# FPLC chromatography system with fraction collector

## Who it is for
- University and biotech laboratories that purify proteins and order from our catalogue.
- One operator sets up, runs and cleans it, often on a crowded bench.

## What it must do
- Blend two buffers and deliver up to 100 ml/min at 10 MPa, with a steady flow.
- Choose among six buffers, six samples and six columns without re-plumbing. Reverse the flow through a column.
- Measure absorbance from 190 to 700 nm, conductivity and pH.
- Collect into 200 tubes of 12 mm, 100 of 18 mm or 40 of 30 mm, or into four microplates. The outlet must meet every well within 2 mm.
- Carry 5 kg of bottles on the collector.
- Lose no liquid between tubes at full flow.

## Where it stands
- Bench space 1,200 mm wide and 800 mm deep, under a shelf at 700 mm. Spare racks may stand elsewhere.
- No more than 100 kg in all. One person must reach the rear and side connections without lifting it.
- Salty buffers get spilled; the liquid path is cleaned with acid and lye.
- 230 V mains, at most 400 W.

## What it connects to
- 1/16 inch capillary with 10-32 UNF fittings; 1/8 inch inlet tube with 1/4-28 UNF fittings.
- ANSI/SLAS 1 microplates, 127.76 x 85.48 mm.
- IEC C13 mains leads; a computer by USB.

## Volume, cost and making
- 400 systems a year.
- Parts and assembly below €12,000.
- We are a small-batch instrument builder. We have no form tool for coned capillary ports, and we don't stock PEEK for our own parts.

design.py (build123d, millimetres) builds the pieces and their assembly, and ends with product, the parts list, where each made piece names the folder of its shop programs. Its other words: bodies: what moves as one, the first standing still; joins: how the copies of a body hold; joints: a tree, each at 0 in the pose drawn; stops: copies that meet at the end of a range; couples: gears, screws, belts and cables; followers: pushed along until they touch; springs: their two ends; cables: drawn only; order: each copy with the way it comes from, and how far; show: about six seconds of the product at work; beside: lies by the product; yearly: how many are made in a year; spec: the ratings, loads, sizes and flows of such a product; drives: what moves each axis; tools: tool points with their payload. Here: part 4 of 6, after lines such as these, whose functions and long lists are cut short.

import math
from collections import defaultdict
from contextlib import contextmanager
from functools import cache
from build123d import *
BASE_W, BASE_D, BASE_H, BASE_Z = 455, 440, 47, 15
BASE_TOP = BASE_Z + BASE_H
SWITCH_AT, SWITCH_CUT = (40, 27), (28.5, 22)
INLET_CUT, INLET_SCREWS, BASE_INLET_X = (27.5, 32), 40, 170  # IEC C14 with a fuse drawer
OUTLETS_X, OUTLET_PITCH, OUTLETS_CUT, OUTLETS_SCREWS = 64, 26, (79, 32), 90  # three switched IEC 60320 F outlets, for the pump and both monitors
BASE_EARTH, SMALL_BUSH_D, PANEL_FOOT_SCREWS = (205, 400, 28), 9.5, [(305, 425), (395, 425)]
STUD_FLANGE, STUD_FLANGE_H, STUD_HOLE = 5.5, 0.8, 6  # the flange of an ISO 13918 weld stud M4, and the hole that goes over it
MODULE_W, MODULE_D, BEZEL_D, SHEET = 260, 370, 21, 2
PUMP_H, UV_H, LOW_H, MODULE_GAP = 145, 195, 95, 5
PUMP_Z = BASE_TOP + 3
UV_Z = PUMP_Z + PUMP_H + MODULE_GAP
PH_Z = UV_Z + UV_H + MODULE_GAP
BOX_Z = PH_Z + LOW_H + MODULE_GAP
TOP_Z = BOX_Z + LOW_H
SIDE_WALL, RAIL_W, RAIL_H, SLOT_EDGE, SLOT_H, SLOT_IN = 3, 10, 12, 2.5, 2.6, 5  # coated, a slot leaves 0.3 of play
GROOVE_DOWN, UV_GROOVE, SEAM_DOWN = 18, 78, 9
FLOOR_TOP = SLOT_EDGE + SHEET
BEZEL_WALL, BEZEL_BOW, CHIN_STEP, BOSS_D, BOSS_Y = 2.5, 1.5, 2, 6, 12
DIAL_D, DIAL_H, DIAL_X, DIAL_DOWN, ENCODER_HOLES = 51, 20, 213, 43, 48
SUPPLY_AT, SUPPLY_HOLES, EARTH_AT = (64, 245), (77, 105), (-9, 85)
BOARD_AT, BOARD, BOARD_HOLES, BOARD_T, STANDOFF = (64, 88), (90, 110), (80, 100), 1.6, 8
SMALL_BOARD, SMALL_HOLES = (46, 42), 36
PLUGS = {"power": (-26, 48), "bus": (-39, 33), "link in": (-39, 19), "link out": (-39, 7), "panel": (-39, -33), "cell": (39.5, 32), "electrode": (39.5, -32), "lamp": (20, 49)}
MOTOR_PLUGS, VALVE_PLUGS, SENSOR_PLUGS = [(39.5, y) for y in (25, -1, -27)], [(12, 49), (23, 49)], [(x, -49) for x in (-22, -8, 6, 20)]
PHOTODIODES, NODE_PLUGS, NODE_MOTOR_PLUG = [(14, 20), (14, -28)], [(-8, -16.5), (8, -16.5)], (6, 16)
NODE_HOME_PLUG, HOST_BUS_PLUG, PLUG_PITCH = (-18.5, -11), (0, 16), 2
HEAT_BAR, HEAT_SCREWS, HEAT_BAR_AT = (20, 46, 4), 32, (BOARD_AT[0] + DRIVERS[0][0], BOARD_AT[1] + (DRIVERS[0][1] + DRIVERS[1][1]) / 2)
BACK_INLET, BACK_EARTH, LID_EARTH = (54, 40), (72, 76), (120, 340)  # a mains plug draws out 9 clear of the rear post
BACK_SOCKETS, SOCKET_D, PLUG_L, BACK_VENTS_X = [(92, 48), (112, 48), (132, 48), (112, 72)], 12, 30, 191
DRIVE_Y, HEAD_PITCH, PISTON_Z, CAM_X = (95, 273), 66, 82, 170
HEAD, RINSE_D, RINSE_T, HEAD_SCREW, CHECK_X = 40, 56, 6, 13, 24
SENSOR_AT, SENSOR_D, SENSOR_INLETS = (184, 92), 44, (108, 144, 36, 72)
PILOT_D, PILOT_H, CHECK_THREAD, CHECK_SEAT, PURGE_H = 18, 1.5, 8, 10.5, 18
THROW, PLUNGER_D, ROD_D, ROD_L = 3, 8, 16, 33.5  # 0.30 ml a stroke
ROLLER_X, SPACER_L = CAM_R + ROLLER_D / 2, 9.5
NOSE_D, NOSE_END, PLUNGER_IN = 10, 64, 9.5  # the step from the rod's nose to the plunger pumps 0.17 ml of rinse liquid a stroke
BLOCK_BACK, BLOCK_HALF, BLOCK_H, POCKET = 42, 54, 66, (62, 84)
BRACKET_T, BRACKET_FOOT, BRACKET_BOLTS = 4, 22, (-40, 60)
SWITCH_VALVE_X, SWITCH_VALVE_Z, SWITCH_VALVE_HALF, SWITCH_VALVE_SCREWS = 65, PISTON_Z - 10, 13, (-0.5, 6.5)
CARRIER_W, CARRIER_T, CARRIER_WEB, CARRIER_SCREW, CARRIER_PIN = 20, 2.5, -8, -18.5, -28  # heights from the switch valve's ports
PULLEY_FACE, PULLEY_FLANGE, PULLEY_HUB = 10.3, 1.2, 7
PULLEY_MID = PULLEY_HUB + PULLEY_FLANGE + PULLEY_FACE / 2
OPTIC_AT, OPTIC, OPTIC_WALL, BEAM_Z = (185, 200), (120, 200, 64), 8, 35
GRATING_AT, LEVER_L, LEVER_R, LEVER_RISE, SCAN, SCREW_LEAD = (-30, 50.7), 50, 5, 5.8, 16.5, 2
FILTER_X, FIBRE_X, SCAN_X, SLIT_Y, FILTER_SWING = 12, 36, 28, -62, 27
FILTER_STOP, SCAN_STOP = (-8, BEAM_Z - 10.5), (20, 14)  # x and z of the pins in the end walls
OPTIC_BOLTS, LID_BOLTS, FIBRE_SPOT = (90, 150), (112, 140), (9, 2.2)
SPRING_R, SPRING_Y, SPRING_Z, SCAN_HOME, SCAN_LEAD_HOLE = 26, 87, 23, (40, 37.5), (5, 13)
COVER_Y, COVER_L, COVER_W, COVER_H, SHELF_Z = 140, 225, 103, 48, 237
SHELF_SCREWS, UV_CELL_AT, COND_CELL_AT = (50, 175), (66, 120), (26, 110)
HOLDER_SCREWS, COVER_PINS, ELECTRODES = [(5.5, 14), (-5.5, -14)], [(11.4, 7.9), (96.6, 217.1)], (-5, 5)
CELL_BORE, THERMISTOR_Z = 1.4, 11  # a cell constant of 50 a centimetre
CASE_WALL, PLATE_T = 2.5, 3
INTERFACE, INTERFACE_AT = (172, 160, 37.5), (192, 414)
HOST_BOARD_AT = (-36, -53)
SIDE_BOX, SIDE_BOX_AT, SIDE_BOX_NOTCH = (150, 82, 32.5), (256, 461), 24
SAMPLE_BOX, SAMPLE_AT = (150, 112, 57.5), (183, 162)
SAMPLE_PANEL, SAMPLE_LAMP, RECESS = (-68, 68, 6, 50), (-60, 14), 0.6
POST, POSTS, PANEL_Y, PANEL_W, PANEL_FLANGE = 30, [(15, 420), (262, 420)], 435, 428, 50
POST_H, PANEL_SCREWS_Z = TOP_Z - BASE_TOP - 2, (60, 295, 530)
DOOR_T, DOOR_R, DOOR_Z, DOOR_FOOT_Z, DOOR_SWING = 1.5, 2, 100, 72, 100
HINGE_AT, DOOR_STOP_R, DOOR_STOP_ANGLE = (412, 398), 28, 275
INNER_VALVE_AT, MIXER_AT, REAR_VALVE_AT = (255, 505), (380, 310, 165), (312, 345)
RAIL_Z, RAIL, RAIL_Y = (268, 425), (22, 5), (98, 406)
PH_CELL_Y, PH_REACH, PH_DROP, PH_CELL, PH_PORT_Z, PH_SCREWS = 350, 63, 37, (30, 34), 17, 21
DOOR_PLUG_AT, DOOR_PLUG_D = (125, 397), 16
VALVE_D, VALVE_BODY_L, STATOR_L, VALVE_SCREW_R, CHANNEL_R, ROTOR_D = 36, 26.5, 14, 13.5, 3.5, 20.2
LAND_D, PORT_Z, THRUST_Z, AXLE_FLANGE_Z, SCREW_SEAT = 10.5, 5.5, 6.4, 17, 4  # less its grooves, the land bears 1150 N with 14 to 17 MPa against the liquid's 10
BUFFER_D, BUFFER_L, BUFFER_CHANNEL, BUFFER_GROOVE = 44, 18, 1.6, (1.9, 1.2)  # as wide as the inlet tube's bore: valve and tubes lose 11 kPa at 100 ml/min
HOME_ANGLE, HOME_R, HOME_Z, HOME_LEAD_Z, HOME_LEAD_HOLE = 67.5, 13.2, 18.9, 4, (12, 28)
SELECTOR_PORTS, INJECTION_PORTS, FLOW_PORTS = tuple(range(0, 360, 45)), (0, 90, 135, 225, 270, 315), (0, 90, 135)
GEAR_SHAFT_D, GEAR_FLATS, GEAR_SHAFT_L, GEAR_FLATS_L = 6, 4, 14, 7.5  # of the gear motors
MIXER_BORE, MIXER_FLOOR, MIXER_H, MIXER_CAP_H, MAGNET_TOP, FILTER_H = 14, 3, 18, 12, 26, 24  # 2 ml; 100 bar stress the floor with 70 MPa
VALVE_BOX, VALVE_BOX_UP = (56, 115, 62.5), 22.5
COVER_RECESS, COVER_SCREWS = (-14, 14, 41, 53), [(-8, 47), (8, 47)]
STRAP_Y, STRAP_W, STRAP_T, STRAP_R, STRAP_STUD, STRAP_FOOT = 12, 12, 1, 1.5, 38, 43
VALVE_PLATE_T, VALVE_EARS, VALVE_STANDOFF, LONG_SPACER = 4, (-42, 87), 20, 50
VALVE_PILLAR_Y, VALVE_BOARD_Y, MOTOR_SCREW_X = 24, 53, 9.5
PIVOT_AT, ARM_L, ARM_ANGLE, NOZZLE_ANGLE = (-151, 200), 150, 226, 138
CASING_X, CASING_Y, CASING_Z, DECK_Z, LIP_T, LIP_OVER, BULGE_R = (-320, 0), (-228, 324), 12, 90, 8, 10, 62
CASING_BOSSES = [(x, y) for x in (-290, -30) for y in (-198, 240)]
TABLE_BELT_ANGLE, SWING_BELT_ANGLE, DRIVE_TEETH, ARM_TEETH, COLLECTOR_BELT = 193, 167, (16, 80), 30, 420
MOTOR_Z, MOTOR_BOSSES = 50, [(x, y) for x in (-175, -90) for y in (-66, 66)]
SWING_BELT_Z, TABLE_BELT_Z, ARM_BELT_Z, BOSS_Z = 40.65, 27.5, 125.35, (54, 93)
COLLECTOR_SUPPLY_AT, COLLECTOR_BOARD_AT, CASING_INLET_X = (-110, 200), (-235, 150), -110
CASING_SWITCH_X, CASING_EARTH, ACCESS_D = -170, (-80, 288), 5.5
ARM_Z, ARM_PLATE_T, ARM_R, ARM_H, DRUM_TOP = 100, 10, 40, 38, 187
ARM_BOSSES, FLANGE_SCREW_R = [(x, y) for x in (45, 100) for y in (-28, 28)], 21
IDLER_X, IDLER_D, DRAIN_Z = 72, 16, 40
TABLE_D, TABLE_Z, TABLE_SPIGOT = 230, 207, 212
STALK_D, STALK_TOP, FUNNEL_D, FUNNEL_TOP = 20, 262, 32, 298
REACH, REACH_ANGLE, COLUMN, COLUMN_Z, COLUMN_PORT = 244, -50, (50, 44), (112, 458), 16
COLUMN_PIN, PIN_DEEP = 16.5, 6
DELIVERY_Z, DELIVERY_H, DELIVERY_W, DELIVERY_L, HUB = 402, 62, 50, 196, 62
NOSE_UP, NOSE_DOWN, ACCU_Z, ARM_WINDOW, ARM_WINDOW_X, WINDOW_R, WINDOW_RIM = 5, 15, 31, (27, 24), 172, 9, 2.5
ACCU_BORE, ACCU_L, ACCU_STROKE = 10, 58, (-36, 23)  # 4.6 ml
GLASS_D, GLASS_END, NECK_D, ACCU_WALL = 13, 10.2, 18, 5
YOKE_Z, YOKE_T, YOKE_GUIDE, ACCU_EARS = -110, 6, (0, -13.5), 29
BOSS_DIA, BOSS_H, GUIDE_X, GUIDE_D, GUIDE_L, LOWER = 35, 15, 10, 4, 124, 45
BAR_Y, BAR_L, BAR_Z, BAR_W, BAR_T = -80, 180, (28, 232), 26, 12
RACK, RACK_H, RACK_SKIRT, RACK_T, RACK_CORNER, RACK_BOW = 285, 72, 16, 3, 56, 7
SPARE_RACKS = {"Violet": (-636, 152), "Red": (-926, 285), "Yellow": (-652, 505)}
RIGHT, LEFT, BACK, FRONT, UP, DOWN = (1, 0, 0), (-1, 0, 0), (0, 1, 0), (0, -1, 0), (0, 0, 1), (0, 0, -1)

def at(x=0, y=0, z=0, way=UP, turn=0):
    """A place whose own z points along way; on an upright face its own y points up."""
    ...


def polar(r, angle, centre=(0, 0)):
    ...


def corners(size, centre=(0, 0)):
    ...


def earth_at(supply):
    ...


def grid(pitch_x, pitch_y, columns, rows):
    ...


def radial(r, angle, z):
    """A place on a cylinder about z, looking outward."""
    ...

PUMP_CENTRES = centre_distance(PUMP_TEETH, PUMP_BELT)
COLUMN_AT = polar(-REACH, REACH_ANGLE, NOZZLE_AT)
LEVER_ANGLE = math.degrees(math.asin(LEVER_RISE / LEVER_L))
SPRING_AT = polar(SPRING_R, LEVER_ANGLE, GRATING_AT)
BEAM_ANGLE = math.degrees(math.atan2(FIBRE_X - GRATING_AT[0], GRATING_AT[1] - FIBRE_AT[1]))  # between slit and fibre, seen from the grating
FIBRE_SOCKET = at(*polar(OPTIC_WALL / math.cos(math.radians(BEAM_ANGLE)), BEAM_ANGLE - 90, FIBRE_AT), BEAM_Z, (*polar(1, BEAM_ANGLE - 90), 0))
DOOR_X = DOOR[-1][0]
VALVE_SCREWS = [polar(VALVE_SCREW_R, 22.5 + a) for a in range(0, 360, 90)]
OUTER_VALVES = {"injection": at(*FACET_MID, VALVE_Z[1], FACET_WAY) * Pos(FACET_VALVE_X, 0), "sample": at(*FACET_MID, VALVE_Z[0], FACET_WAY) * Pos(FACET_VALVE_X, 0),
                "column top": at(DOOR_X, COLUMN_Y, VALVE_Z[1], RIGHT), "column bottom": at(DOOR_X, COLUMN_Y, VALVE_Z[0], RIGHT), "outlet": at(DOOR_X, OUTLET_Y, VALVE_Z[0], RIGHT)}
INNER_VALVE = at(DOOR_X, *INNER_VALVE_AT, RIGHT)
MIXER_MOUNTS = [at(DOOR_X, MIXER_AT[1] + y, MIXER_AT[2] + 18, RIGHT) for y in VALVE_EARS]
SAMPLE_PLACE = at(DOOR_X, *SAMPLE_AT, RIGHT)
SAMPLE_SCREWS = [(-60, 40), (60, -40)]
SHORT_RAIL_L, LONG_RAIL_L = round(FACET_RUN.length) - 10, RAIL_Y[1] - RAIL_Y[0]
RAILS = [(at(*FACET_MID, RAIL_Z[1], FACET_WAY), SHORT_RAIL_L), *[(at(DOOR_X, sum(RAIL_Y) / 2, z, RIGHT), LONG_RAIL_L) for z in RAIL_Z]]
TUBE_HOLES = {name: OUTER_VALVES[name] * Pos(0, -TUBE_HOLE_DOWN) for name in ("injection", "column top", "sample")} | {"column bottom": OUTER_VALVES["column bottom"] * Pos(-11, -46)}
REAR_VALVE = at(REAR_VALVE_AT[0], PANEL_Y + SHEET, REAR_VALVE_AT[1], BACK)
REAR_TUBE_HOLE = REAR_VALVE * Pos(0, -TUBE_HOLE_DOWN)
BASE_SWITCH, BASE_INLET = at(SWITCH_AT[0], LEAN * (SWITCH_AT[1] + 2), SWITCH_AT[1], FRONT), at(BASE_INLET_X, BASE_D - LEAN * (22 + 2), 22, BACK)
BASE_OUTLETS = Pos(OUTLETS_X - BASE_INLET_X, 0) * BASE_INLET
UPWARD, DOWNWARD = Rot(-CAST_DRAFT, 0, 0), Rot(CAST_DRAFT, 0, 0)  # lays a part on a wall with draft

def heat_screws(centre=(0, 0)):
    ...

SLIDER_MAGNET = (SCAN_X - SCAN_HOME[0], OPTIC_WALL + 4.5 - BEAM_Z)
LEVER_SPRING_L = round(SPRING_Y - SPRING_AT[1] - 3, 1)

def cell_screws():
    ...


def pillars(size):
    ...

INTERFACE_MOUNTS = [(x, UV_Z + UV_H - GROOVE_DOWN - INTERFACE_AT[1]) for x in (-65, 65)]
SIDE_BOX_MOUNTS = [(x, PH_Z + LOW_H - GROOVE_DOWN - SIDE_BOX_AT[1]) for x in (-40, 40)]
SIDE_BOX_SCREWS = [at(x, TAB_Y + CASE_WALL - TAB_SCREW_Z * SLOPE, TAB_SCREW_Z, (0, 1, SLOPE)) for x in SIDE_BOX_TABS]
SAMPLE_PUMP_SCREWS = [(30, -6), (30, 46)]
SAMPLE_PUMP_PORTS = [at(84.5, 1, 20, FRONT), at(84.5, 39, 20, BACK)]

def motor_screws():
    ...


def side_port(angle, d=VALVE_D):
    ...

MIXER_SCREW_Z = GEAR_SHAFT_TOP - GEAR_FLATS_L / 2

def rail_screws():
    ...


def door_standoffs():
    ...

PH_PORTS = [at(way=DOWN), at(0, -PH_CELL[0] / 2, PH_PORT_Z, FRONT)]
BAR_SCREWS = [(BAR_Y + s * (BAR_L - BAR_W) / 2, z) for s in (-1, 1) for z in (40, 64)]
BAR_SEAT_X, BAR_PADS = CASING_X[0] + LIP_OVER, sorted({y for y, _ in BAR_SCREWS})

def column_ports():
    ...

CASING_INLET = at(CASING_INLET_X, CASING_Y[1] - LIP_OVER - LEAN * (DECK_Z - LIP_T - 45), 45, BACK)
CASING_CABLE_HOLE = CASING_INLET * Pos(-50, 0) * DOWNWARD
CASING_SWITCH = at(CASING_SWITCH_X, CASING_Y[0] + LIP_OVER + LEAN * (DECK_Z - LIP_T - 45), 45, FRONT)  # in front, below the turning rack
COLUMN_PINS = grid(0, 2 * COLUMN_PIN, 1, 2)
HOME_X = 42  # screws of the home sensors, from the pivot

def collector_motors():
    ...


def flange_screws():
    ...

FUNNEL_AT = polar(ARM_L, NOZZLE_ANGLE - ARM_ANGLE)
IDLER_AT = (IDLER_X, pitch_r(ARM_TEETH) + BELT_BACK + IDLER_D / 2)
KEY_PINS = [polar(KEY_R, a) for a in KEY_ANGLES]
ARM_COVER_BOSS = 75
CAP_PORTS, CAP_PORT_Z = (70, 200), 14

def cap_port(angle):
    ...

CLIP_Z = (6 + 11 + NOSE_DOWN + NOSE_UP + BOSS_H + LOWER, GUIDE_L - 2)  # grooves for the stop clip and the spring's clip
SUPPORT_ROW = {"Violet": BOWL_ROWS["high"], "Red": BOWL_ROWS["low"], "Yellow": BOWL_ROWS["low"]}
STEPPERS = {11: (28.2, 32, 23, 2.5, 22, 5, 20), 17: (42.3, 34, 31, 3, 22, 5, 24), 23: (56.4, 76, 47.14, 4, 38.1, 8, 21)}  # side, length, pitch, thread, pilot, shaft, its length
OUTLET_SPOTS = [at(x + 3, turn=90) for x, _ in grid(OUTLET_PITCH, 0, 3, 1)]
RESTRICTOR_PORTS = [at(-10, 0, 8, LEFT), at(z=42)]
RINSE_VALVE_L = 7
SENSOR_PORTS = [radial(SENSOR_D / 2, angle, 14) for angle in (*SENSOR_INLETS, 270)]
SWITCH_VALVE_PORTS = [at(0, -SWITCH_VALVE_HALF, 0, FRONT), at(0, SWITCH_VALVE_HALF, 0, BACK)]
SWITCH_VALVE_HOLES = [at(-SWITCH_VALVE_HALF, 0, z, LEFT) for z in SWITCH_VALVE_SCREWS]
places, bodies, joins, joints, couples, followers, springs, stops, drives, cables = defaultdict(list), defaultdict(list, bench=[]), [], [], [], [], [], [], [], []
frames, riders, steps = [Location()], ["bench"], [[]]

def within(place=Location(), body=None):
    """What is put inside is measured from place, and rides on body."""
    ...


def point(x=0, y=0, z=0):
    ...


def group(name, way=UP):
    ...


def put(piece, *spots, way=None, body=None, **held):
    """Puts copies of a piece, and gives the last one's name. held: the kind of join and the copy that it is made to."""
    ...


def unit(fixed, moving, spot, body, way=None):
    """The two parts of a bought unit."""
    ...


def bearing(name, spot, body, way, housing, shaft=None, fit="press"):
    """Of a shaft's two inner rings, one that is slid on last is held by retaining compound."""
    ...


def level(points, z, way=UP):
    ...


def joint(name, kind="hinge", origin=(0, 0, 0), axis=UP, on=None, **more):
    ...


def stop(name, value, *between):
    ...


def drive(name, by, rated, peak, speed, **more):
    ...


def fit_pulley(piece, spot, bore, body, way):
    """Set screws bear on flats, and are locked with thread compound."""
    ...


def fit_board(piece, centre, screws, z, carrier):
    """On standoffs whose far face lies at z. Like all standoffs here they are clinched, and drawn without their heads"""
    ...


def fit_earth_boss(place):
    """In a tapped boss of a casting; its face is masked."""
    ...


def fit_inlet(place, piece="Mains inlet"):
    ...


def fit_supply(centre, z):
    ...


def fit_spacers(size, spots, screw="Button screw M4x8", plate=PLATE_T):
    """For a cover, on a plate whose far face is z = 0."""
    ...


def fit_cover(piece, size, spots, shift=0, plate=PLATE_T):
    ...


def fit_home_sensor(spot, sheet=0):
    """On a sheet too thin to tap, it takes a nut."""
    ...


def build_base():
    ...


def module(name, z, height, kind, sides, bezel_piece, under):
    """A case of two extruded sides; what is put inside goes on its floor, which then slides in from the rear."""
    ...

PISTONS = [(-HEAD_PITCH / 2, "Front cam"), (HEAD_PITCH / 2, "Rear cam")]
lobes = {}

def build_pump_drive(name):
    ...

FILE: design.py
def purge_port(y):
    return at(MODULE_W + RINSE_T + CHECK_X, y, PISTON_Z + HEAD / 2 + 12 + PURGE_H)


def build_pump_heads():
    wall = MODULE_W - CAM_X
    for name, drive_y in zip(("pump A", "pump B"), DRIVE_Y):
        for k, (y, _) in enumerate(PISTONS, 1):
            piston = f"{name} piston {k}"
            with within(at(CAM_X, drive_y + y, PISTON_Z, RIGHT)):
                with group(piston):
                    rod = put("Push rod", at(z=ROLLER_X), body=piston)
                    roller = put("Cam roller", at(0, 0, ROLLER_X, RIGHT), way=DOWN, body=piston)  # it turns on its needles, drawn in one piece
                    put("Roller pin", at(0, 0, ROLLER_X, RIGHT), body=piston, press=rod)
                    put("Plunger", at(z=ROLLER_X + NOSE_END - PLUNGER_IN), body=piston, glue=rod)
                spring = put("Piston spring", at(z=ROLLER_X + ROD_L))
                put("Spring seat", at(z=wall - 7))
                with group(f"{piston} rinse"):
                    housing = put("Rinse housing", at(z=wall))
                    put("Rinse seal", at(z=wall - 5), way=DOWN)
                    for side, way in ((1, BACK), (-1, FRONT)):  # the liquid rises through a drive's first housing and falls through its second
                        put("Rinse valve", at(0, side * (RINSE_D + RINSE_VALVE_L) / 2, wall + 2.5, BACK if k == 1 else FRONT), way=way, press=housing)
                with group(f"{piston} head"):
                    put("Pump head", at(z=wall + RINSE_T))
                    put("Relief valve", at(z=wall + RINSE_T + HEAD))
                    put("Piston seal", at(z=wall + RINSE_T + PILOT_H), way=DOWN)
                put("Cap screw M4x55", *level([(s, s) for s in (-HEAD_SCREW, HEAD_SCREW)], wall + RINSE_T + HEAD - 4))
                joint(piston, "slide", (0, 0, ROLLER_X), range=[-THROW, THROW])
                followers.append({"joint": piston, "between": [roller, lobes[name, y]], "toward": -1})
                springs.append({"copy": spring, "from": [riders[-1], point(z=wall - 7)], "to": [piston, point(z=ROLLER_X + ROD_L)]})
            for side, way, valve, end in ((1, UP, "Outlet check valve", "Purge valve"), (-1, DOWN, "Inlet check valve", "Inlet tee")):
                with within(at(MODULE_W + RINSE_T + CHECK_X, drive_y + y, PISTON_Z + side * HEAD / 2, way)):
                    put("Seat washer", at(z=-CHECK_SEAT))
                    put(valve)
                    put(end, at(z=12))
            put("Fitting", purge_port(drive_y + y))
        with within(Pos(MODULE_W, drive_y, SWITCH_VALVE_Z)):
            put("Dowel 4x8", at(-SIDE_WALL, 0, CARRIER_PIN, RIGHT), press="Pump wet side-1")
            with group(f"{name} switch valve", RIGHT):
                put("Switch valve bracket")
                with within(Pos(SWITCH_VALVE_X, 0)):
                    put("Switch valve", way=RIGHT)
                    put("Button screw M3x8", *[hole * Pos(0, 0, CARRIER_T) for hole in SWITCH_VALVE_HOLES])
                    put("Inlet fitting", *SWITCH_VALVE_PORTS)
            put("Cap screw M4x16", at(CARRIER_T, 0, CARRIER_SCREW, RIGHT))
    put("Side grommet", at(MODULE_W, SENSOR_AT[0], 40, RIGHT), snap="Pump wet side-1")
    put("Pressure sensor", at(MODULE_W, *SENSOR_AT, RIGHT))
    put("Thin nut M12", at(MODULE_W - SIDE_WALL, *SENSOR_AT, LEFT), way=[(-10, 0, 0), (0, 0, 80)])
    put("Fitting", *[at(MODULE_W, *SENSOR_AT, RIGHT) * mouth for mouth in SENSOR_PORTS])


def build_monochromator():
    end, floor, (px, py) = OPTIC[1] / 2, OPTIC_WALL, GRATING_AT
    with group("monochromator"):
        housing = put("Optical housing")
        rest = put("Dowel 3x18", at(FILTER_STOP[0], 18 - end, FILTER_STOP[1], FRONT), press=housing)  # the filter's motor homes against it
        far_stop = put("Dowel 3x10", at(SCAN_STOP[0], end - 10, SCAN_STOP[1], BACK), press=housing)
        put("Condenser", at(px, 6 - end, BEAM_Z, FRONT), glue=housing)
        put("Flash lamp", at(px, -end, BEAM_Z, FRONT))
        put("Cap screw M3x10", *[at(px, -end - 3, BEAM_Z + s, FRONT) for s in (-23, 23)])
        put("Fibre socket", FIBRE_SOCKET)  # screwed in to focus, then locked with compound
        filter_motor = unit("Filter motor", "Filter motor shaft", at(FILTER_X, -end, BEAM_Z, BACK), "filter", FRONT)
        put("Cap screw M2.5x40", *[at(FILTER_X + s, -end - STEPPERS[11][1], BEAM_Z + s, FRONT) for s in (-11.5, 11.5)])
        with group("filter arm", [(0, 12, 0), (0, 0, 60)]):
            arm = put("Filter arm", at(FILTER_X, 18 - end, BEAM_Z, FRONT), body="filter")
            put("Blocking filter", at(px, 16 - end, BEAM_Z, FRONT), body="filter", glue=arm)
        put("Set screw M3x4", at(FILTER_X, 15 - end, BEAM_Z + 6), body="filter")
        with group("slider"):
            face = at(SCAN_X, py + LEVER_RISE + LEVER_R, BEAM_Z, BACK)
            slider = put("Scan slider", face, body="scan")
            nut = put("Scan nut", face, body="scan", press=slider)  # knurled, drawn plain
            put("Home magnet", face * Pos(*SLIDER_MAGNET), way=FRONT, body="scan", press=slider)
        scan_motor = unit("Scan motor", "Scan screw", at(SCAN_X, end, BEAM_Z, FRONT), "scan screw", BACK)
        put("Cap screw M2.5x40", *[at(SCAN_X - s, end + STEPPERS[11][1], BEAM_Z + s, BACK) for s in (11.5, -11.5)])
        put("Lever washer", at(px, py, floor))
        lever = put("Grating lever", at(px, py, floor + 0.5, turn=LEVER_ANGLE), body="grating")
        put("Grating pivot", at(px, py, floor))
        put("Grating", at(px, py, BEAM_Z, turn=LEVER_ANGLE + BEAM_ANGLE / 2), body="grating", glue=lever)
        put("Short anchor pin", at(*SPRING_AT, SPRING_Z - 14), body="grating", press=lever)
        put("Long anchor pin", at(SPRING_AT[0], SPRING_Y, SPRING_Z - 23), press=housing)
        hooks = [(SPRING_AT[0], SPRING_AT[1] + 1.5 + along, SPRING_Z) for along in (0, LEVER_SPRING_L)]
        spring = put("Lever spring", at(*hooks[0], BACK), way=UP)
        fit_home_sensor(at(*SCAN_HOME, floor, turn=-90))
        put("Slit", at(px, SLIT_Y, floor))
        put("Button screw M3x6", at(px, SLIT_Y + 8, floor + 0.5))
        put("Optical lid", at(z=OPTIC[2]))
        put("Button screw M3x8", *level(corners(LID_BOLTS), OPTIC[2] + SHEET))
    put("Button screw M4x8", *level(corners(OPTIC_BOLTS), -SHEET, DOWN))
    joint("filter", origin=(FILTER_X, 15 - end, BEAM_Z), axis=BACK, range=[0, FILTER_SWING])
    joint("scan", "slide", (SCAN_X, py, BEAM_Z), BACK, range=[0, SCAN])
    joint("scan screw", origin=(SCAN_X, end, BEAM_Z), axis=BACK)
    joint("grating", origin=(px, py, floor), range=[0, 20])
    stop("filter", 0, arm, rest)
    stop("scan", SCAN, slider, far_stop)
    couples.append({"follows": "scan screw", "drive": "scan", "ratio": -360 / SCREW_LEAD, "between": [scan_motor[1], nut], "unit": True})
    followers.append({"joint": "grating", "between": [lever, slider], "toward": 1})
    springs.append({"copy": spring, "from": [riders[-1], point(*hooks[1])], "to": ["grating", point(*hooks[0])]})
    drive("filter", filter_motor, 0.03, 0.06, 360)
    drive("scan", scan_motor, 30, 60, 15)


def build_stack(base):
    with module("pump", PUMP_Z, PUMP_H, "Pump", ("Pump dry side", "Pump wet side"), "Pump bezel", base) as floor:
        bar = put("Heat bar", at(*HEAT_BAR_AT, FLOOR_TOP))
        put("Button screw M3x6", *level(heat_screws(HEAT_BAR_AT), SLOT_EDGE, DOWN))
        put("Gap pad", at(*HEAT_BAR_AT, FLOOR_TOP), glue=bar)
        fit_board("Drive board", BOARD_AT, corners(BOARD_HOLES), SLOT_EDGE, floor)
        for name, y in zip(("pump A", "pump B"), DRIVE_Y):
            with within(Pos(CAM_X, y, PISTON_Z)):
                build_pump_drive(name)
    with module("uv", UV_Z, UV_H, "Tall", ("Tall side", "Tall side"), "UV bezel", "Module lid-1") as floor:
        with within(Pos(*BOARD_AT, SLOT_EDGE)):
            put("Standoff M3x8", *level(corners(BOARD_HOLES), 0), way=DOWN, press=floor)
            put("Drive board", at(z=STANDOFF))
            put("Pillar M3x30", *level(corners(BOARD_HOLES), STANDOFF + BOARD_T))
            monitor = put("Monitor board", at(z=STANDOFF + BOARD_T + 30))
            put("Button screw M3x6", *level(corners(BOARD_HOLES), STANDOFF + 2 * BOARD_T + 30))
            put("Fibre receptacle", *level(PHOTODIODES, STANDOFF + 2 * BOARD_T + 30), glue=monitor)
        with within(Pos(*OPTIC_AT, FLOOR_TOP)):
            build_monochromator()
    with module("ph", PH_Z, LOW_H, "Low", ("Low side", "Low side"), "PH bezel", "Module lid-2") as floor:
        fit_board("Monitor board", BOARD_AT, corners(BOARD_HOLES), SLOT_EDGE, floor)
    with module("box", BOX_Z, LOW_H, "Low", ("Low side", "Low side"), "Box bezel", "Module lid-3"):
        pass
    for side, z in (("Tall side-2", UV_Z + 120), ("Pump wet side-1", PUMP_Z + 20), ("Low side-2", PH_Z + 45)):
        put("Door magnet", at(MODULE_W, 27.5, z, RIGHT), glue=side)
    with within(at(0, *INTERFACE_AT, LEFT)):
        with group("Interface"):
            fit_board("Interface board", HOST_BOARD_AT, grid(SMALL_HOLES, 0, 2, 1), 0, put("Interface plate"))
            fit_spacers(INTERFACE, pillars(INTERFACE), "Countersunk screw M4x10")
        put("Button screw M3x8", *level(INTERFACE_MOUNTS, PLATE_T))
        fit_cover("Interface cover", INTERFACE, pillars(INTERFACE))
    # The side box is a junction of the valve bus, on a valve board whose bridge stays free
    with within(at(MODULE_W, *SIDE_BOX_AT, RIGHT)):
        with group("Side box"):
            fit_board("Valve board", (0, 0), grid(SMALL_HOLES, 0, 2, 1), 0, put("Side box plate"))
        put("Button screw M3x8", *level(SIDE_BOX_MOUNTS, PLATE_T))
        put("Side box cover", at(z=PLATE_T))
        put("Button screw M3x6", *SIDE_BOX_SCREWS)
    with within(Pos(MODULE_W, COVER_Y, SHELF_Z)):
        with group("cells", RIGHT):
            shelf = put("Cell shelf")
            put("Button screw M3x5", *level(COVER_PINS, 0, DOWN))
            put("Nut M3", *level(COVER_PINS, 1.5))  # they locate the cover in two of its corners
            put("Cell holder", at(*UV_CELL_AT, 1.5))
            put("UV cell", at(*UV_CELL_AT, 1.5))
            put("Set screw M3x6", at(UV_CELL_AT[0] + 14, UV_CELL_AT[1], 11.5, RIGHT))
            put("Conductivity cell", at(*COND_CELL_AT, 15.5, BACK), way=UP)
            put("Cell electrode", *[at(COND_CELL_AT[0], COND_CELL_AT[1] + y, 29.5) for y in ELECTRODES])  # sealed with PTFE tape
            put("Cell thermistor", at(COND_CELL_AT[0], COND_CELL_AT[1] + THERMISTOR_Z, 29.5))
            put("Button screw M3x8", *level(cell_screws(), 0, DOWN))
            put("Fitting", at(*UV_CELL_AT, 21.5), at(*UV_CELL_AT, 1.5, DOWN), at(COND_CELL_AT[0], COND_CELL_AT[1] - 25, 15.5, FRONT), at(COND_CELL_AT[0], COND_CELL_AT[1] + 25, 15.5, BACK))
        put("Button screw M3x6", *[at(1.5, y, UV_Z + UV_GROOVE - SHELF_Z, RIGHT) for y in SHELF_SCREWS])
        put("Cell cover", at(3.5, 0, 1.5), way=[(0, 0, 6), (3, 0, 0), (0, 0, 40), (150, 0, 0)], rests=shelf)


valve_frames = {}


def build_valve_drive(name, motor_piece):
    valve_frames[name.removesuffix(" valve")] = frames[-1], riders[-1]
    plate = put("Valve plate")
    motor = unit(motor_piece, motor_piece + " shaft", at(z=-VALVE_PLATE_T), name, DOWN)
    put("Countersunk screw M3x8", *level(motor_screws(), 0))
    with within(Rot(0, 180, 0)):
        fit_board("Valve board", (0, VALVE_BOARD_Y), grid(SMALL_HOLES, 0, 2, 1), 0, plate)
        fit_spacers(VALVE_BOX, [(0, VALVE_PILLAR_Y)], plate=VALVE_PLATE_T)
        fit_cover("Valve cover", VALVE_BOX, [(0, VALVE_PILLAR_Y)], VALVE_BOX_UP, VALVE_PLATE_T)
        put("Tapping screw 2.9x9.5", *[at(x, VALVE_BOX_UP + y, VALVE_PLATE_T + VALVE_BOX[2] - RECESS) for x, y in COVER_SCREWS])  # they take a hanger, when the box stands on a module's groove
    joint(name)
    return motor


VALVE_KINDS = defaultdict(lambda: "Selector", injection="Injection", flow="Flow", buffer="Buffer")


def build_valve(name, way):
    kind = VALVE_KINDS[name.removesuffix(" valve")]
    with group(name, way):
        motor = build_valve_drive(name, "Valve motor")
        with group(f"{name} body"):
            housing = put("Valve body")
            put("Valve sensor", at(*polar(HOME_R, HOME_ANGLE), HOME_Z + 2, DOWN), glue=housing)
        put("Thrust bearing", at(z=THRUST_Z))  # its washers and balls are drawn in one piece
        put("Disc springs", at(z=THRUST_Z + 5.5))  # four in series, drawn as one sleeve
        with group(f"{name} axle"):
            axle = put("Valve axle", body=name)
            put("Valve magnet", radial(ROTOR_D / 2 - 2.2, HOME_ANGLE, HOME_Z), body=name, glue=axle)
        put(f"{kind} rotor", body=name)
        put(f"{kind} stator", at(z=VALVE_BODY_L))
        put("Stator washer", *level(VALVE_SCREWS, VALVE_BODY_L + STATOR_L - SCREW_SEAT))
        put("Cap screw M3x40", *level(VALVE_SCREWS, VALVE_BODY_L + STATOR_L - SCREW_SEAT + 0.5))
    drive(name, motor, 1.2, 2.4, 180)  # the land takes 0.4 N m at the coat's friction of 0.1, and 0.8 at 0.2


def valve_mouth(name, angle=None):
    """A side port, or the middle one."""
    d, length = (BUFFER_D, BUFFER_L) if name == "buffer" else (VALVE_D, STATOR_L)
    return Pos(0, 0, VALVE_BODY_L) * (at(z=length) if angle is None else side_port(angle, d))


def fit_ports(name, angles):
    put("Inlet fitting" if name == "buffer" else "Fitting", *[valve_mouth(name, a) for a in (None, *angles)])


def hang_valve(name, place, angles):
    """Behind a panel, with its head through it."""
    with within(place * Pos(0, 0, -VALVE_STANDOFF)):
        build_valve(name + " valve", DOWN)
        put("Button screw M4x8", *level([(0, y) for y in VALVE_EARS], -VALVE_PLATE_T, DOWN))
        fit_ports(name, angles)


VALVE_PORTS = {"injection": INJECTION_PORTS, "sample": (135,), "column top": (90,), "column bottom": (90,), "outlet": (90, 135)}
MIXER_TOP = VALVE_BODY_L + MIXER_H + MIXER_CAP_H
PH_CELL_PLACE, RESTRICTOR_PLACE = Pos(DOOR_X + RAIL[1] + PH_REACH, PH_CELL_Y, RAIL_Z[1] - PH_DROP + PLATE_T), at(DOOR_X + RAIL[1], PH_CELL_Y, RAIL_Z[0], RIGHT)


def build_door(door_stop):
    inward = Rot(0, 180, 0)
    with within(body="door"), group("door", [(0, 0, 10), (40, 0, 0), (500, 0, 0)]):
        door = put("Door")
        foot = put("Door foot", way=DOWN, weld=door)
        heel = put("Door heel", at(z=DOOR_FOOT_Z), way=DOWN, weld=foot)
        put("Door top", at(z=TOP_Z), weld=door)
        straps = {name: place * Pos(0, STRAP_Y, -DOOR_T) * inward for name, place in OUTER_VALVES.items()}
        for spot in [strap * Pos(s * STRAP_STUD, 0) for strap in straps.values() for s in (-1, 1)]:
            joins.append([door, put("Weld stud", spot), "weld"])
        for spot in door_standoffs():
            with within(spot):
                put("Standoff M4x20", inward, way=UP, press=door)
        put("Door grommet", *TUBE_HOLES.values(), snap=door)
        put("Door plug", at(DOOR_X, *DOOR_PLUG_AT, RIGHT), snap=door)
        for (spot, length) in RAILS:
            put("Short rail" if length == SHORT_RAIL_L else "Long rail", spot)
        put("Button screw M3x5", *[spot * Pos(0, 0, -DOOR_T) * inward for spot in rail_screws()])
        with within(SAMPLE_PLACE * Pos(0, 0, -VALVE_STANDOFF) * inward):
            with group("sample pump"):
                fit_board("Valve board", (-20, -20), grid(SMALL_HOLES, 0, 2, 1), 0, put("Sample pump plate"))
                put("Sample pump", at(z=PLATE_T))
                put("Button screw M4x10", *level(SAMPLE_PUMP_SCREWS, PLATE_T + 3))
                put("Nut M4", *level(SAMPLE_PUMP_SCREWS, 0, DOWN))
                fit_spacers(SAMPLE_BOX, pillars(SAMPLE_BOX))
                put("Fitting", *[Pos(0, 0, PLATE_T) * mouth for mouth in SAMPLE_PUMP_PORTS])
            put("Button screw M4x8", *level(SAMPLE_SCREWS, PLATE_T))
            cover = fit_cover("Sample pump cover", SAMPLE_BOX, pillars(SAMPLE_BOX))
            put("Pilot lamp", at(*SAMPLE_LAMP, PLATE_T + SAMPLE_BOX[2] - RECESS), glue=cover)
        put("Mixer bracket", *[at(DOOR_X - VALVE_STANDOFF, MIXER_AT[1] + y, MIXER_AT[2], turn=180) for y in VALVE_EARS], way=LEFT)
        put("Button screw M4x8", *[spot * Pos(0, 0, -VALVE_STANDOFF - PLATE_T) * inward for spot in MIXER_MOUNTS])
        with within(Pos(*MIXER_AT)):
            with group("mixer", LEFT):
                motor = build_valve_drive("mixer", "Mixer motor")
                spinner = put("Mixer rotor", body="mixer")
                put("Set screw M3x4", radial(GEAR_FLATS / 2 + 4, 90, MIXER_SCREW_Z), body="mixer")  # locked with thread compound
                magnet = put("Mixer magnet", *level(grid(10, 0, 2, 1), MAGNET_TOP - 3), body="mixer", glue=spinner)
                put("Mixer body")
                put("Mixer chamber", at(z=VALVE_BODY_L))
                put("Stir bar", at(-6, 0, VALVE_BODY_L + MIXER_FLOOR + 2.5, RIGHT), way=UP, body="mixer", magnet=magnet)  # it lies loose, and the magnets turn it through the floor
                put("Mixer seal", at(z=VALVE_BODY_L + MIXER_H - 0.58))
                put("Mixer cap", at(z=VALVE_BODY_L + MIXER_H))
                put("Washer M3", *level(VALVE_SCREWS, MIXER_TOP))
                put("Cap screw M3x60", *level(VALVE_SCREWS, MIXER_TOP + 0.5))
                put("Line filter", at(z=MIXER_TOP))
                put("Fitting", at(z=MIXER_TOP + FILTER_H), Pos(0, 0, VALVE_BODY_L) * side_port(270))
            put("Button screw M4x12", *level([(0, y) for y in VALVE_EARS], -VALVE_PLATE_T, DOWN))
            put("Nut M4", *level([(0, y) for y in VALVE_EARS], PLATE_T))
            drive("mixer", motor, 0.04, 0.1, 3600)
        for name in ("sample", "column bottom", "outlet", "injection", "column top"):
            hang_valve(name, OUTER_VALVES[name], VALVE_PORTS[name])
            with within(straps[name]):
                put("Valve strap")
                put("Washer M4", *level(grid(2 * STRAP_STUD, 0, 2, 1), STRAP_T))
                put("Nut M4", *level(grid(2 * STRAP_STUD, 0, 2, 1), STRAP_T + 0.8))
        with within(INNER_VALVE * Pos(0, 0, -VALVE_STANDOFF) * inward):
            put("Pillar M4x50", *level([(0, y) for y in VALVE_EARS], 0))
            with within(Pos(0, 0, LONG_SPACER + VALVE_PLATE_T)):
                build_valve("flow valve", UP)
                put("Button screw M4x8", *level([(0, y) for y in VALVE_EARS], 0))
                fit_ports("flow", FLOW_PORTS)
        put("PH bracket", PH_CELL_PLACE * Pos(-PH_REACH, 0, -PLATE_T), way=RIGHT)
        put("Button screw M3x8", at(DOOR_X + RAIL[1] + PLATE_T, PH_CELL_Y, RAIL_Z[1], RIGHT))
        with within(PH_CELL_PLACE):
            put("PH cell")
            put("Button screw M3x8", *level(grid(PH_SCREWS, 0, 2, 1), -PLATE_T, DOWN))
            put("PH seal", at(z=PH_CELL[1] - 0.58))
            put("PH electrode")
            put("Fitting", *PH_PORTS)
        with within(RESTRICTOR_PLACE):
            put("Restrictor")
            put("Fitting", *RESTRICTOR_PORTS)
    joint("door", origin=(*HINGE_AT, DOOR_FOOT_Z), range=[0, DOOR_SWING])
    stop("door", 0, door, "Door magnet-1")
    stop("door", DOOR_SWING, heel, door_stop)
    with group("rear panel", BACK):
        panel = put("Rear panel")
        put("Standoff M4x20", *[REAR_VALVE * Pos(0, y) * inward for y in VALVE_EARS], way=BACK, press=panel)
        put("Panel grommet", REAR_TUBE_HOLE, snap=panel)
        hang_valve("buffer", REAR_VALVE, (90,))
    put("Button screw M4x8", *[at(x, PANEL_Y + SHEET, BASE_TOP + z, BACK) for x, _ in POSTS for z in PANEL_SCREWS_Z])
    put("Button screw M5x8", *level(PANEL_FOOT_SCREWS, BASE_TOP + SHEET))
    put("Top pin", at(*HINGE_AT, TOP_Z), body="door")
    put("Nut M6", at(*HINGE_AT, TOP_Z - 4, DOWN), body="door")


def build_support_arm():
    """The table's shaft runs up through the hollow pivot, and a belt in the arm carries it on."""
    hub, top, square = ARM_BELT_Z - PULLEY_MID, ARM_Z + ARM_PLATE_T, at(ARM_L, turn=-ARM_ANGLE)
    with group("support arm"):
        tube = put("Pivot tube")
        plate = put("Arm plate", at(z=ARM_Z))
        put("Cap screw M4x16", *level(flange_screws(), top))
        lower = bearing("688", at(z=SWING_BELT_Z - 6), "inner shaft", DOWN, tube)
        upper = bearing("688", at(z=ARM_Z - 1), "inner shaft", UP, tube)
        shaft = put("Inner shaft", body="inner shaft", press=upper)
        joins.append([shaft, lower, "glue"])
        small = fit_pulley("Arm pulley", at(z=hub), 8, "inner shaft", UP)
        seat = bearing("6001", at(ARM_L, 0, top - 8), "table", UP, plate)
        spindle = put("Table shaft", square, body="table", press=seat)
        large = fit_pulley("Table pulley", square * Pos(0, 0, hub), 12, "table", UP)
        band = put("Arm belt", at(z=ARM_BELT_Z), way="wound")
        put("Belt idler", at(*IDLER_AT, top))  # its roller turns on a ball bearing, drawn in one piece
        put("Cap screw M4x16", at(*IDLER_AT, ARM_Z, DOWN))
        cover = put("Support arm", at(z=top))
        put("Cap screw M4x20", *level(ARM_BOSSES, ARM_Z, DOWN))
        bearing("6001", at(ARM_L, 0, DRUM_TOP - 8), "table", UP, cover, spindle, "glue")
        stalk = put("Funnel stalk", at(*FUNNEL_AT, top, turn=NOZZLE_ANGLE - ARM_ANGLE), press=plate)
        put("Funnel", at(*FUNNEL_AT, STALK_TOP), press=stalk)
        put("Hose nipple", Pos(*FUNNEL_AT) * radial(STALK_D / 2, NOZZLE_ANGLE - ARM_ANGLE, top + DRAIN_Z))
    with within(square * Pos(0, 0, TABLE_Z), "table"):
        table = put("Turntable")
        put("Set screw M4x10", at(0, 15.5, DRUM_TOP - TABLE_Z + 5.25, BACK))
        put("Dowel 4x8", *level(KEY_PINS, -5), press=table)
    joint("inner shaft", origin=(0, 0, hub))
    joint("table", origin=(ARM_L, 0, TABLE_Z))
    couples.append({"follows": "inner shaft", "drive": "table", "between": [small, large], "belt": band})
    return tube, table


def build_delivery_arm():
    with group("delivery arm"):
        put("Delivery arm")
        with within(at(DELIVERY_L - 2, 0, ACCU_Z, RIGHT)):
            with group("accumulator", [(0, 0, -17), (0, -80, 0)]):
                glass = put("Accumulator cylinder")
                put("Accumulator neck", glue=glass)
                flange = put("Accumulator flange", at(z=-ACCU_L), way=DOWN, glue=glass)
                with group("accumulator drive", DOWN):
                    motor = unit("Linear stepper", "Linear stepper rod", at(z=-ACCU_L), "accumulator", UP)
                    piston = put("Accumulator piston", at(z=-ACCU_STROKE[0] - ACCU_L), body="accumulator")
                    put("Accumulator seal", at(z=-ACCU_STROKE[0] - ACCU_L + 7.2), body="accumulator")
                put("Button screw M3x8", *level(grid(ACCU_EARS, 0, 2, 1), -ACCU_L - 1.5, DOWN))
                put("Accumulator yoke", at(z=YOKE_Z), way=DOWN, body="accumulator")
                put("Nut M3", at(z=YOKE_Z, way=DOWN), body="accumulator")
                put("Accumulator guide", at(*YOKE_GUIDE, -ACCU_WALL - 4, DOWN), way=[(0, 0, -150)], glue=flange)
            put("Accumulator gasket", at(z=GLASS_END))
            cap = put("Accumulator cap")
            put("Fitting", *map(cap_port, CAP_PORTS))
            joint("accumulator", "slide", range=list(ACCU_STROKE))
            stop("accumulator", ACCU_STROKE[0], piston, motor[0])
            stop("accumulator", ACCU_STROKE[1], piston, cap)
            drive("accumulator", motor, 30, 45, 25)
        put("Arm cover", way=DOWN)
        put("Button screw M3x6", at(ARM_COVER_BOSS, DELIVERY_W / 2 - 7, -1, DOWN))
        with within(at(REACH, 0, NOSE_UP, turn=-REACH_ANGLE)):
            guide, foot = put("Guide boss"), -NOSE_UP - NOSE_DOWN - 17
            with within(body="nozzle"):
                with group("sensor head", DOWN):
                    holder = put("Sensor holder", at(z=foot + 6))
                    rod = put("Guide rod", *level(grid(-2 * GUIDE_X, 0, 2, 1), foot), press=holder)
                    fork = put("Drop sensor", at(z=foot), way=DOWN, glue=holder)
                    put("Drop light", at(16, 0, foot - 12, LEFT), way=RIGHT, glue=fork)
                    put("Drop receiver", at(-16, 0, foot - 12, RIGHT), way=LEFT, glue=fork)
                    put("Nozzle", at(z=foot - 9), way=DOWN)  # the end of the tube from the accumulator, drawn as a piece
                    put("Set screw M3x4", at(0, 4.8, foot + 11, BACK))
            spring = put("Guide spring", at(-GUIDE_X, 0, BOSS_H))
            put("E-clip", at(-GUIDE_X, 0, foot + CLIP_Z[1], turn=90), way=FRONT, body="nozzle", snap=rod)
            clip = put("E-clip", at(GUIDE_X, 0, foot + CLIP_Z[0], turn=90), way=FRONT, body="nozzle", snap="Guide rod-1")
            thumb = put("Thumb screw", at(-GUIDE_X - GUIDE_D / 2 - 16, 0, BOSS_H / 2, LEFT))
            joint("nozzle", "slide", range=[-LOWER, 0], holds_by=[thumb, rod])
            stop("nozzle", 0, holder, guide)
            stop("nozzle", -LOWER, clip, guide)
            springs.append({"copy": spring, "from": [riders[-1], point(-GUIDE_X, 0, BOSS_H)], "to": ["nozzle", point(-GUIDE_X, 0, foot + CLIP_Z[1])]})
        put("Set screw M5x8", at(REACH + 21.95, 0, -6, RIGHT))
    head = put("Cap screw M6x20", *level(grid(2 * COLUMN_PORT, 0, 2, 1), DELIVERY_H + 2))
    put("Column cap", at(z=DELIVERY_H + 2), press=head)

def build_collector():
    with group("collector"):
        casing = put("Casing")
        fit_inlet(CASING_INLET * DOWNWARD)
        put("Mains switch", CASING_SWITCH * DOWNWARD, snap=casing)
        fit_earth_boss(at(*CASING_EARTH, MOTOR_Z, DOWN, 180))
        put("Casing grommet", CASING_CABLE_HOLE, snap=casing)
        put("Column grommet", at(*COLUMN_AT, COLUMN_Z[0]), snap=casing)
        with within(at(*COLUMN_AT, turn=REACH_ANGLE)), group("column"):
            column = put("Column", at(z=COLUMN_Z[0]))
            for pin, spot in zip(("Dowel 4x12", "Diamond pin"), COLUMN_PINS):
                put(pin, at(*spot, COLUMN_Z[0] + PIN_DEEP, DOWN), at(*spot, COLUMN_Z[1] - PIN_DEEP), press=column)
        put("Cap screw M6x20", *level(column_ports(), COLUMN_Z[0] - 7, DOWN))
        upper = bearing("6004", at(z=BOSS_Z[1] - 12), "swing", UP, casing)
        with within(Rot(0, 0, ARM_ANGLE), "swing"):
            tube, table = build_support_arm()
        joins.append([upper, tube, "press"])  # a sleeve backs the inner ring from below, through the empty lower seat
        bearing("6004", at(z=BOSS_Z[0]), "swing", DOWN, casing, tube, "glue")
        motors, smalls = [], []
        with group("collector motors", DOWN):
            put("Motor plate", at(z=MOTOR_Z))
            fit_home_sensor(at(-HOME_X - 4, 0, MOTOR_Z, turn=180), 2.5)
            wheels = (Pos(0, 0, MOTOR_Z - SWING_BELT_Z + PULLEY_MID) * Rot(0, 180, 0), Pos(0, 0, MOTOR_Z - TABLE_BELT_Z - PULLEY_MID))
            for rotor, spot, wheel in zip(("swing motor", "table motor"), collector_motors(), wheels):
                with within(Pos(0, 0, MOTOR_Z) * spot):
                    motors.append(unit("Collector motor", "Collector motor shaft", Location(), rotor, DOWN))
                    put("Button screw M3x6", *level(corners((31, 31)), 2.5))
                    smalls.append(fit_pulley("Pulley 16", wheel, 5, rotor, UP))
                    joint(rotor, axis=DOWN)
        put("Button screw M4x10", *level(MOTOR_BOSSES, MOTOR_Z - 2.5, DOWN))
        axes = (("swing", "Swing pulley", at(z=BOSS_Z[0], turn=ARM_ANGLE) * Rot(0, 180, 0), 20, SWING_BELT_Z, SWING_BELT_ANGLE), ("inner shaft", "Inner pulley", at(z=TABLE_BELT_Z - PULLEY_MID, turn=ARM_ANGLE), 8, TABLE_BELT_Z, TABLE_BELT_ANGLE))
        for (body, piece, spot, bore, z, angle), rotor, small in zip(axes, ("swing motor", "table motor"), smalls):
            with group(f"{body} wheel", DOWN):
                large = put(piece, spot, body=body)
                put("Home magnet", Pos(-24, 0) * spot * at(z=PULLEY_HUB, way=DOWN), body=body, glue=large)
            put("Set screw M3x4", spot * at(0, bore / 2 + 3.5, PULLEY_HUB / 2, BACK), body=body)
            couples.append({"follows": rotor, "drive": body, "between": [small, large], "belt": put("Drive belt", at(z=z, turn=angle), way="wound")})
        with group("collector floor", DOWN):
            floor = put("Casing floor", at(z=CASING_Z - SHEET))
            fit_supply(COLLECTOR_SUPPLY_AT, CASING_Z - SHEET)
            fit_board("Drive board", COLLECTOR_BOARD_AT, corners(BOARD_HOLES), CASING_Z - SHEET, floor)
            fit_home_sensor(at(-HOME_X, 0, CASING_Z, turn=180), SHEET)
        put("Casing foot", *level(CASING_BOSSES, 0), way=DOWN)
        put("Cap screw M4x16", *level(CASING_BOSSES, 5, DOWN))
        put("Bar spacer", *[at(BAR_SEAT_X, y, z, LEFT) for y, z in BAR_SCREWS])
        put("Safety bar", at(BAR_SEAT_X - 12, BAR_Y, 0, LEFT))
        put("Button screw M5x30", *[at(BAR_SEAT_X - 12 - BAR_T, y, z, LEFT) for y, z in BAR_SCREWS])
        with within(at(*COLUMN_AT, DELIVERY_Z, turn=REACH_ANGLE)):
            build_delivery_arm()
    joint("swing", origin=(0, 0, DECK_Z), range=[NOZZLE_ANGLE - ARM_ANGLE, 0])
    drive("swing", motors[0], 0.65, 1.3, 90)  # half of 0.26 N m through 5 : 1
    drive("table", motors[1], 0.65, 1.3, 180, **{"with": "swing"})
    with within(Pos(*polar(ARM_L, ARM_ANGLE), TABLE_Z), "table"):
        put("Blue rack", at(z=RACK_H), way=[(0, 0, 20), (0, -400, 0)], rests=put("Bowl", way=[(0, 0, 8), (0, -400, 0)], rests=table))


with within(body="swivel"):
    base, door_stop = build_base()
    build_stack(base)
    build_door(door_stop)
with within(Pos(*PIVOT_AT)):
    build_collector()
for colour, spot in SPARE_RACKS.items():
    bowl = put("Bowl", at(*spot))
    put(f"{colour} support", at(*spot, SUPPORT_ROW[colour][0]), rests=bowl)
    put(f"{colour} rack", at(*spot, RACK_H), rests=bowl)
joints.sort(key=lambda j: (j["on"] != "bench", j["on"] != "swivel"))


# ======== Cables

CORD, BUS, LEAD, SIGNAL, FIBRE = (6, "black rubber"), (5, "#a8a8a2 plastic"), (3.5, "black rubber"), (2.4, "#55565a plastic"), (2.4, "#d9b431 plastic")
THIN = (1.6, "#55565a plastic")
MAINS_WIRES, DC_WIRES = [(2, f"{colour} plastic") for colour in ("#7a4a21", "#2456b5", "#5fa832")], [(2, "black plastic"), (2, "red plastic")]
GREEN, TAN, INLET_TUBE = (1.6, "#6fbf8f plastic"), (1.6, "#c9a872 plastic"), (3.2, "#c9d2ea plastic")
CLEAR_TUBE, RINSE_TUBE, HOSE, TWIN = (1.6, "#c9d2ea plastic"), (2, "#c9d2ea plastic"), (6, "#dcdcd8 plastic"), (3.2, "#55565a plastic")
WIDE_TUBE = (1.6, "#8f9296 plastic")  # capillary with a 1 mm bore, from the pH cell to the nozzle: it spares the glass electrode
BOARD_TOP = SLOT_EDGE + STANDOFF + BOARD_T
UPPER_BOARD_TOP = BOARD_TOP + 30 + BOARD_T


def way(*points, place=Location(), body=None):
    """Corners of a cable's way, measured from place."""
    with within(place, body):
        return [(riders[-1], Vector(point(*p))) for p in points]


def cable(kind, *ways, bend=30):
    """Runs straight from corner to corner, and rounds each over the length bend."""
    corners_, through = [corner for part in ways for corner in part], []
    for k, ((body, a), (onto, b)) in enumerate(zip(corners_, corners_[1:])):
        length, run, first, last = (b - a).length, (b - a).normalized(), k == 0, k == len(corners_) - 2
        cut = min(bend, length / (1 if first or last else 2))
        spots = [(body, a + run * cut * (not first)), (onto, b - run * cut * (not last))]
        through += [[owner, [round(v, 2) for v in spot], [round(v, 4) for v in run]] for owner, spot in spots[:1 + ((spots[1][1] - spots[0][1]).length > 0.5)]]
    cables.append({"d": kind[0], "finish": kind[1], "through": through})


def plugged(plug, high, top=BOARD_TOP, centre=BOARD_AT):
    """From a board's socket straight up to high."""
    return way(*[(centre[0] + plug[0], centre[1] + plug[1], z) for z in (top, high)])


def fitted(place, out=30, body=None):
    """From the end of a finger-tight fitting straight out."""
    return way((0, 0, 15), (0, 0, 15 + out), place=place, body=body)


def wire_supply(inlet, supply, floor, board, top, switch=None):
    """Earth from the inlet to the stud and on to the supply; live and neutral from the inlet's tags, through the switch if there is one; 24 V and its return to the board."""
    terminals = [(supply[0] + x, supply[1] + 56) for x, _ in grid(9.5, 0, 7, 1)]
    (x, y, z), (u, v) = inlet, earth_at(supply)
    cable(MAINS_WIRES[2], way((x, y, z), (x, y - 7, z), (u + 8, v, floor + 22), (u + 8, v, floor + 8)), bend=8)
    cable(MAINS_WIRES[2], way((u + 10, v, floor + 8), (u + 10, v - 8, floor + 37), (*terminals[2], floor + 37), (*terminals[2], floor + 16)), bend=8)
    for kind, tag, spot in zip(MAINS_WIRES, (-7, 7), terminals):
        start = [(x + tag, y, z), (x + tag, y - 9, z)]
        if switch:  # it sits in the front wall, and its wires pass under the motors' plate
            p, q, r = switch
            cable(kind, way(start[0], (x + tag, y - 15 - tag / 2, z), (p + tag, y - 15 - tag / 2, floor + 14), (p + tag, q + 30, floor + 14), (p + tag, q + 12, r - 5), (p + tag, q, r - 5)), bend=8)
            start = [(p + tag, q, r + 5), (p + tag, q + 12, r + 5), (p + tag, q + 30, floor + 22), (p + tag, y - 12, floor + 22)]
        cable(kind, way(*start, (start[0][0], y - 12, floor + 37), (*spot, floor + 37), (*spot, floor + 16)), bend=8)
    for kind, side, spot in zip(DC_WIRES, (-2.5, 2.5), terminals[3::2]):
        plug = (PLUGS["power"][0] + side, PLUGS["power"][1])
        cable(kind, way((*spot, floor + 16), (*spot, floor + 37), *[(board[0] + plug[0], board[1] + along, z) for along, z in ((86, floor + 37), (68, top + 4), (plug[1] + 3, top + 4))]), bend=8)


def to_socket(kind, z, start, k):
    """A lead inside a module, from start over the supply to a socket in its back."""
    x, h = BACK_SOCKETS[k]
    with within(Pos(0, 0, z)):
        cable(kind, start, way((98 + 5 * k, 300, 41), (98 + 5 * k, 334, 41), (x, 348, h), (x, MODULE_D - 10, h)), bend=16)


def from_socket(z, k, out=26):
    x, h = BACK_SOCKETS[k]
    return way(*[(x, MODULE_D + PLUG_L + y, z + h) for y in (0, out)])


def leaving(z, plug, k, kind=LEAD, top=BOARD_TOP, rise=20, out=26):
    """Wires a board's plug to a socket in the module's back, and gives the start of the cable that is plugged in there."""
    with within(Pos(0, 0, z)):
        start = plugged(plug, max(41, top + rise), top) + way((BOARD_AT[0] + plug[0], 175, 41 if top < 20 else 62))
    to_socket(kind, z, start, k)
    return from_socket(z, k, out)


def wire_modules():
    with within(Pos(0, 0, BASE_Z)):
        gap, (x, y, z) = [(50, 250, 7), (50, 190, 7)], BASE_EARTH
        cable(MAINS_WIRES[2], way((BASE_INLET_X + 7, BASE_INLET.position.Y - 22, 27), (BASE_INLET_X + 7, y + 6, 27), (x - 9, y, 6), (x - 9, y, z - 8)), bend=8)
        cable(CORD, way((BASE_INLET_X, BASE_INLET.position.Y - 22, 22), (BASE_INLET_X, 398, 22), (125, 398, 12), (50, 398, 10), *gap, (46, 50, SWITCH_AT[1]), (46, BASE_SWITCH.position.Y + 20, SWITCH_AT[1])))
        tags = BASE_OUTLETS.position.Y - 22
        cable(CORD, way((34, BASE_SWITCH.position.Y + 20, SWITCH_AT[1]), (34, 50, SWITCH_AT[1]), *[(x - 7, y, z) for x, y, z in gap[::-1]], (OUTLETS_X - OUTLET_PITCH, 370, 22), (OUTLETS_X - OUTLET_PITCH, tags, 22)))
        cable(MAINS_WIRES[2], way((x - 9, y - 1.5, z - 8), (x - 9, y - 1.5, 12), (140, 406, 10), (OUTLETS_X, 406, 10), (OUTLETS_X, 406, 22), (OUTLETS_X, tags, 22)), bend=8)
    for spot, z in zip(OUTLET_SPOTS, (PH_Z, PUMP_Z, UV_Z)):
        outlet, (x, y, low) = way((0, 3, PLUG_L), (0, 3, PLUG_L + 26), place=Pos(0, 0, BASE_Z) * BASE_OUTLETS * UPWARD * spot), (BACK_INLET[0], MODULE_D + 14, z + BACK_INLET[1] - 7)
        cable(CORD, outlet, way((outlet[1][1].X, outlet[1][1].Y, low - 8), (x, y, low - 24), (x, y, low)), bend=20)
    for z, height, top in ((PUMP_Z, PUMP_H, BOARD_TOP), (UV_Z, UV_H, UPPER_BOARD_TOP), (PH_Z, LOW_H, BOARD_TOP)):
        with within(Pos(0, 0, z)):
            wire_supply((BACK_INLET[0], MODULE_D - 22, BACK_INLET[1]), SUPPLY_AT, FLOOR_TOP, BOARD_AT, BOARD_TOP)
            stud = earth_at(SUPPLY_AT)
            cable(MAINS_WIRES[2], way((stud[0] + 9, stud[1] + 1.5, FLOOR_TOP + 8), (stud[0] + 9, stud[1] + 4, 40), (BACK_EARTH[0], MODULE_D - 22, BACK_EARTH[1] - 9), (BACK_EARTH[0], MODULE_D - SHEET - 8, BACK_EARTH[1] - 9)), bend=8)
            lid = (LID_EARTH[0] - 9, LID_EARTH[1])
            cable(MAINS_WIRES[2], way((BACK_EARTH[0] + 1.5, MODULE_D - SHEET - 8, BACK_EARTH[1] - 9), (BACK_EARTH[0] + 1.5, 353, BACK_EARTH[1] - 9), (84, 354, height - 24), (*lid, height - 24), (*lid, height - FLOOR_TOP - STUD_FLANGE_H - 8)), bend=8)
            cable(LEAD, plugged(PLUGS["panel"], top + 24, top), way((52, 40, height - 42), (52, BOSS_Y + 1.6, height - 42)))
            cable(SIGNAL, way(*[(x, y, height - DIAL_DOWN) for x, y in ((120, BOSS_Y + 1.6), (120, 31), (DIAL_X, 31), (DIAL_X, BOSS_Y + 1.6))]), bend=12)
    cable(BUS, leaving(PUMP_Z, PLUGS["link out"], 1), leaving(UV_Z, PLUGS["link in"], 1, top=UPPER_BOARD_TOP)[::-1])
    cable(BUS, leaving(UV_Z, PLUGS["link out"], 0, top=UPPER_BOARD_TOP), leaving(PH_Z, PLUGS["link in"], 0)[::-1])
    plug = (HOST_BOARD_AT[0] + HOST_BUS_PLUG[0], HOST_BOARD_AT[1] + HOST_BUS_PLUG[1])
    interface = way((*plug, STANDOFF + BOARD_T), (*plug, 28), (0, -46, 24), (0, -64, 8), (0, -100, 8), place=at(0, *INTERFACE_AT, LEFT))
    cable((5, "black rubber"), interface, way((-8, 386, 310), (BACK_SOCKETS[1][0], 400, 400), (BACK_SOCKETS[1][0], 428, 425)), leaving(PH_Z, PLUGS["bus"], 1)[::-1])


def wire_pump():
    for k, y in enumerate(DRIVE_Y):
        under = (CAM_X - PUMP_CENTRES, y - 12)
        cable(LEAD, plugged(MOTOR_PLUGS[k], 39), way((*under, 39), (*under, PISTON_Z - STEPPERS[23][0] / 2)), bend=14)
        back = y + BLOCK_HALF + BRACKET_T + 1.5
        cable(SIGNAL, way((CAM_X + 46, back, PISTON_Z), (241, back + 1, PISTON_Z), (241, back + 6, 26 + 3 * k), (115.3, back + 6, 26 + 3 * k), (115.3, 40, 26 + 3 * k)), plugged(SENSOR_PLUGS[3 - k], 26 + 3 * k)[::-1], bend=9)
        lane = SENSOR_AT[0] + 3.2 * k - 1.6
        cable(TWIN, way((MODULE_W + SWITCH_VALVE_X, y, PISTON_Z + 36), (MODULE_W + SWITCH_VALVE_X, y, PISTON_Z + 52), (MODULE_W + 62, lane, PISTON_Z + 30), (MODULE_W + 45, lane, 40), (120, lane, 40)), plugged(VALVE_PLUGS[k], 38)[::-1], bend=16)
    cable(SIGNAL, way((MODULE_W - 12, *SENSOR_AT), (232, *SENSOR_AT), (232, 178, 33), (115.3, 172, 33), (115.3, 42, 33)), plugged(SENSOR_PLUGS[1], 33)[::-1], bend=10)
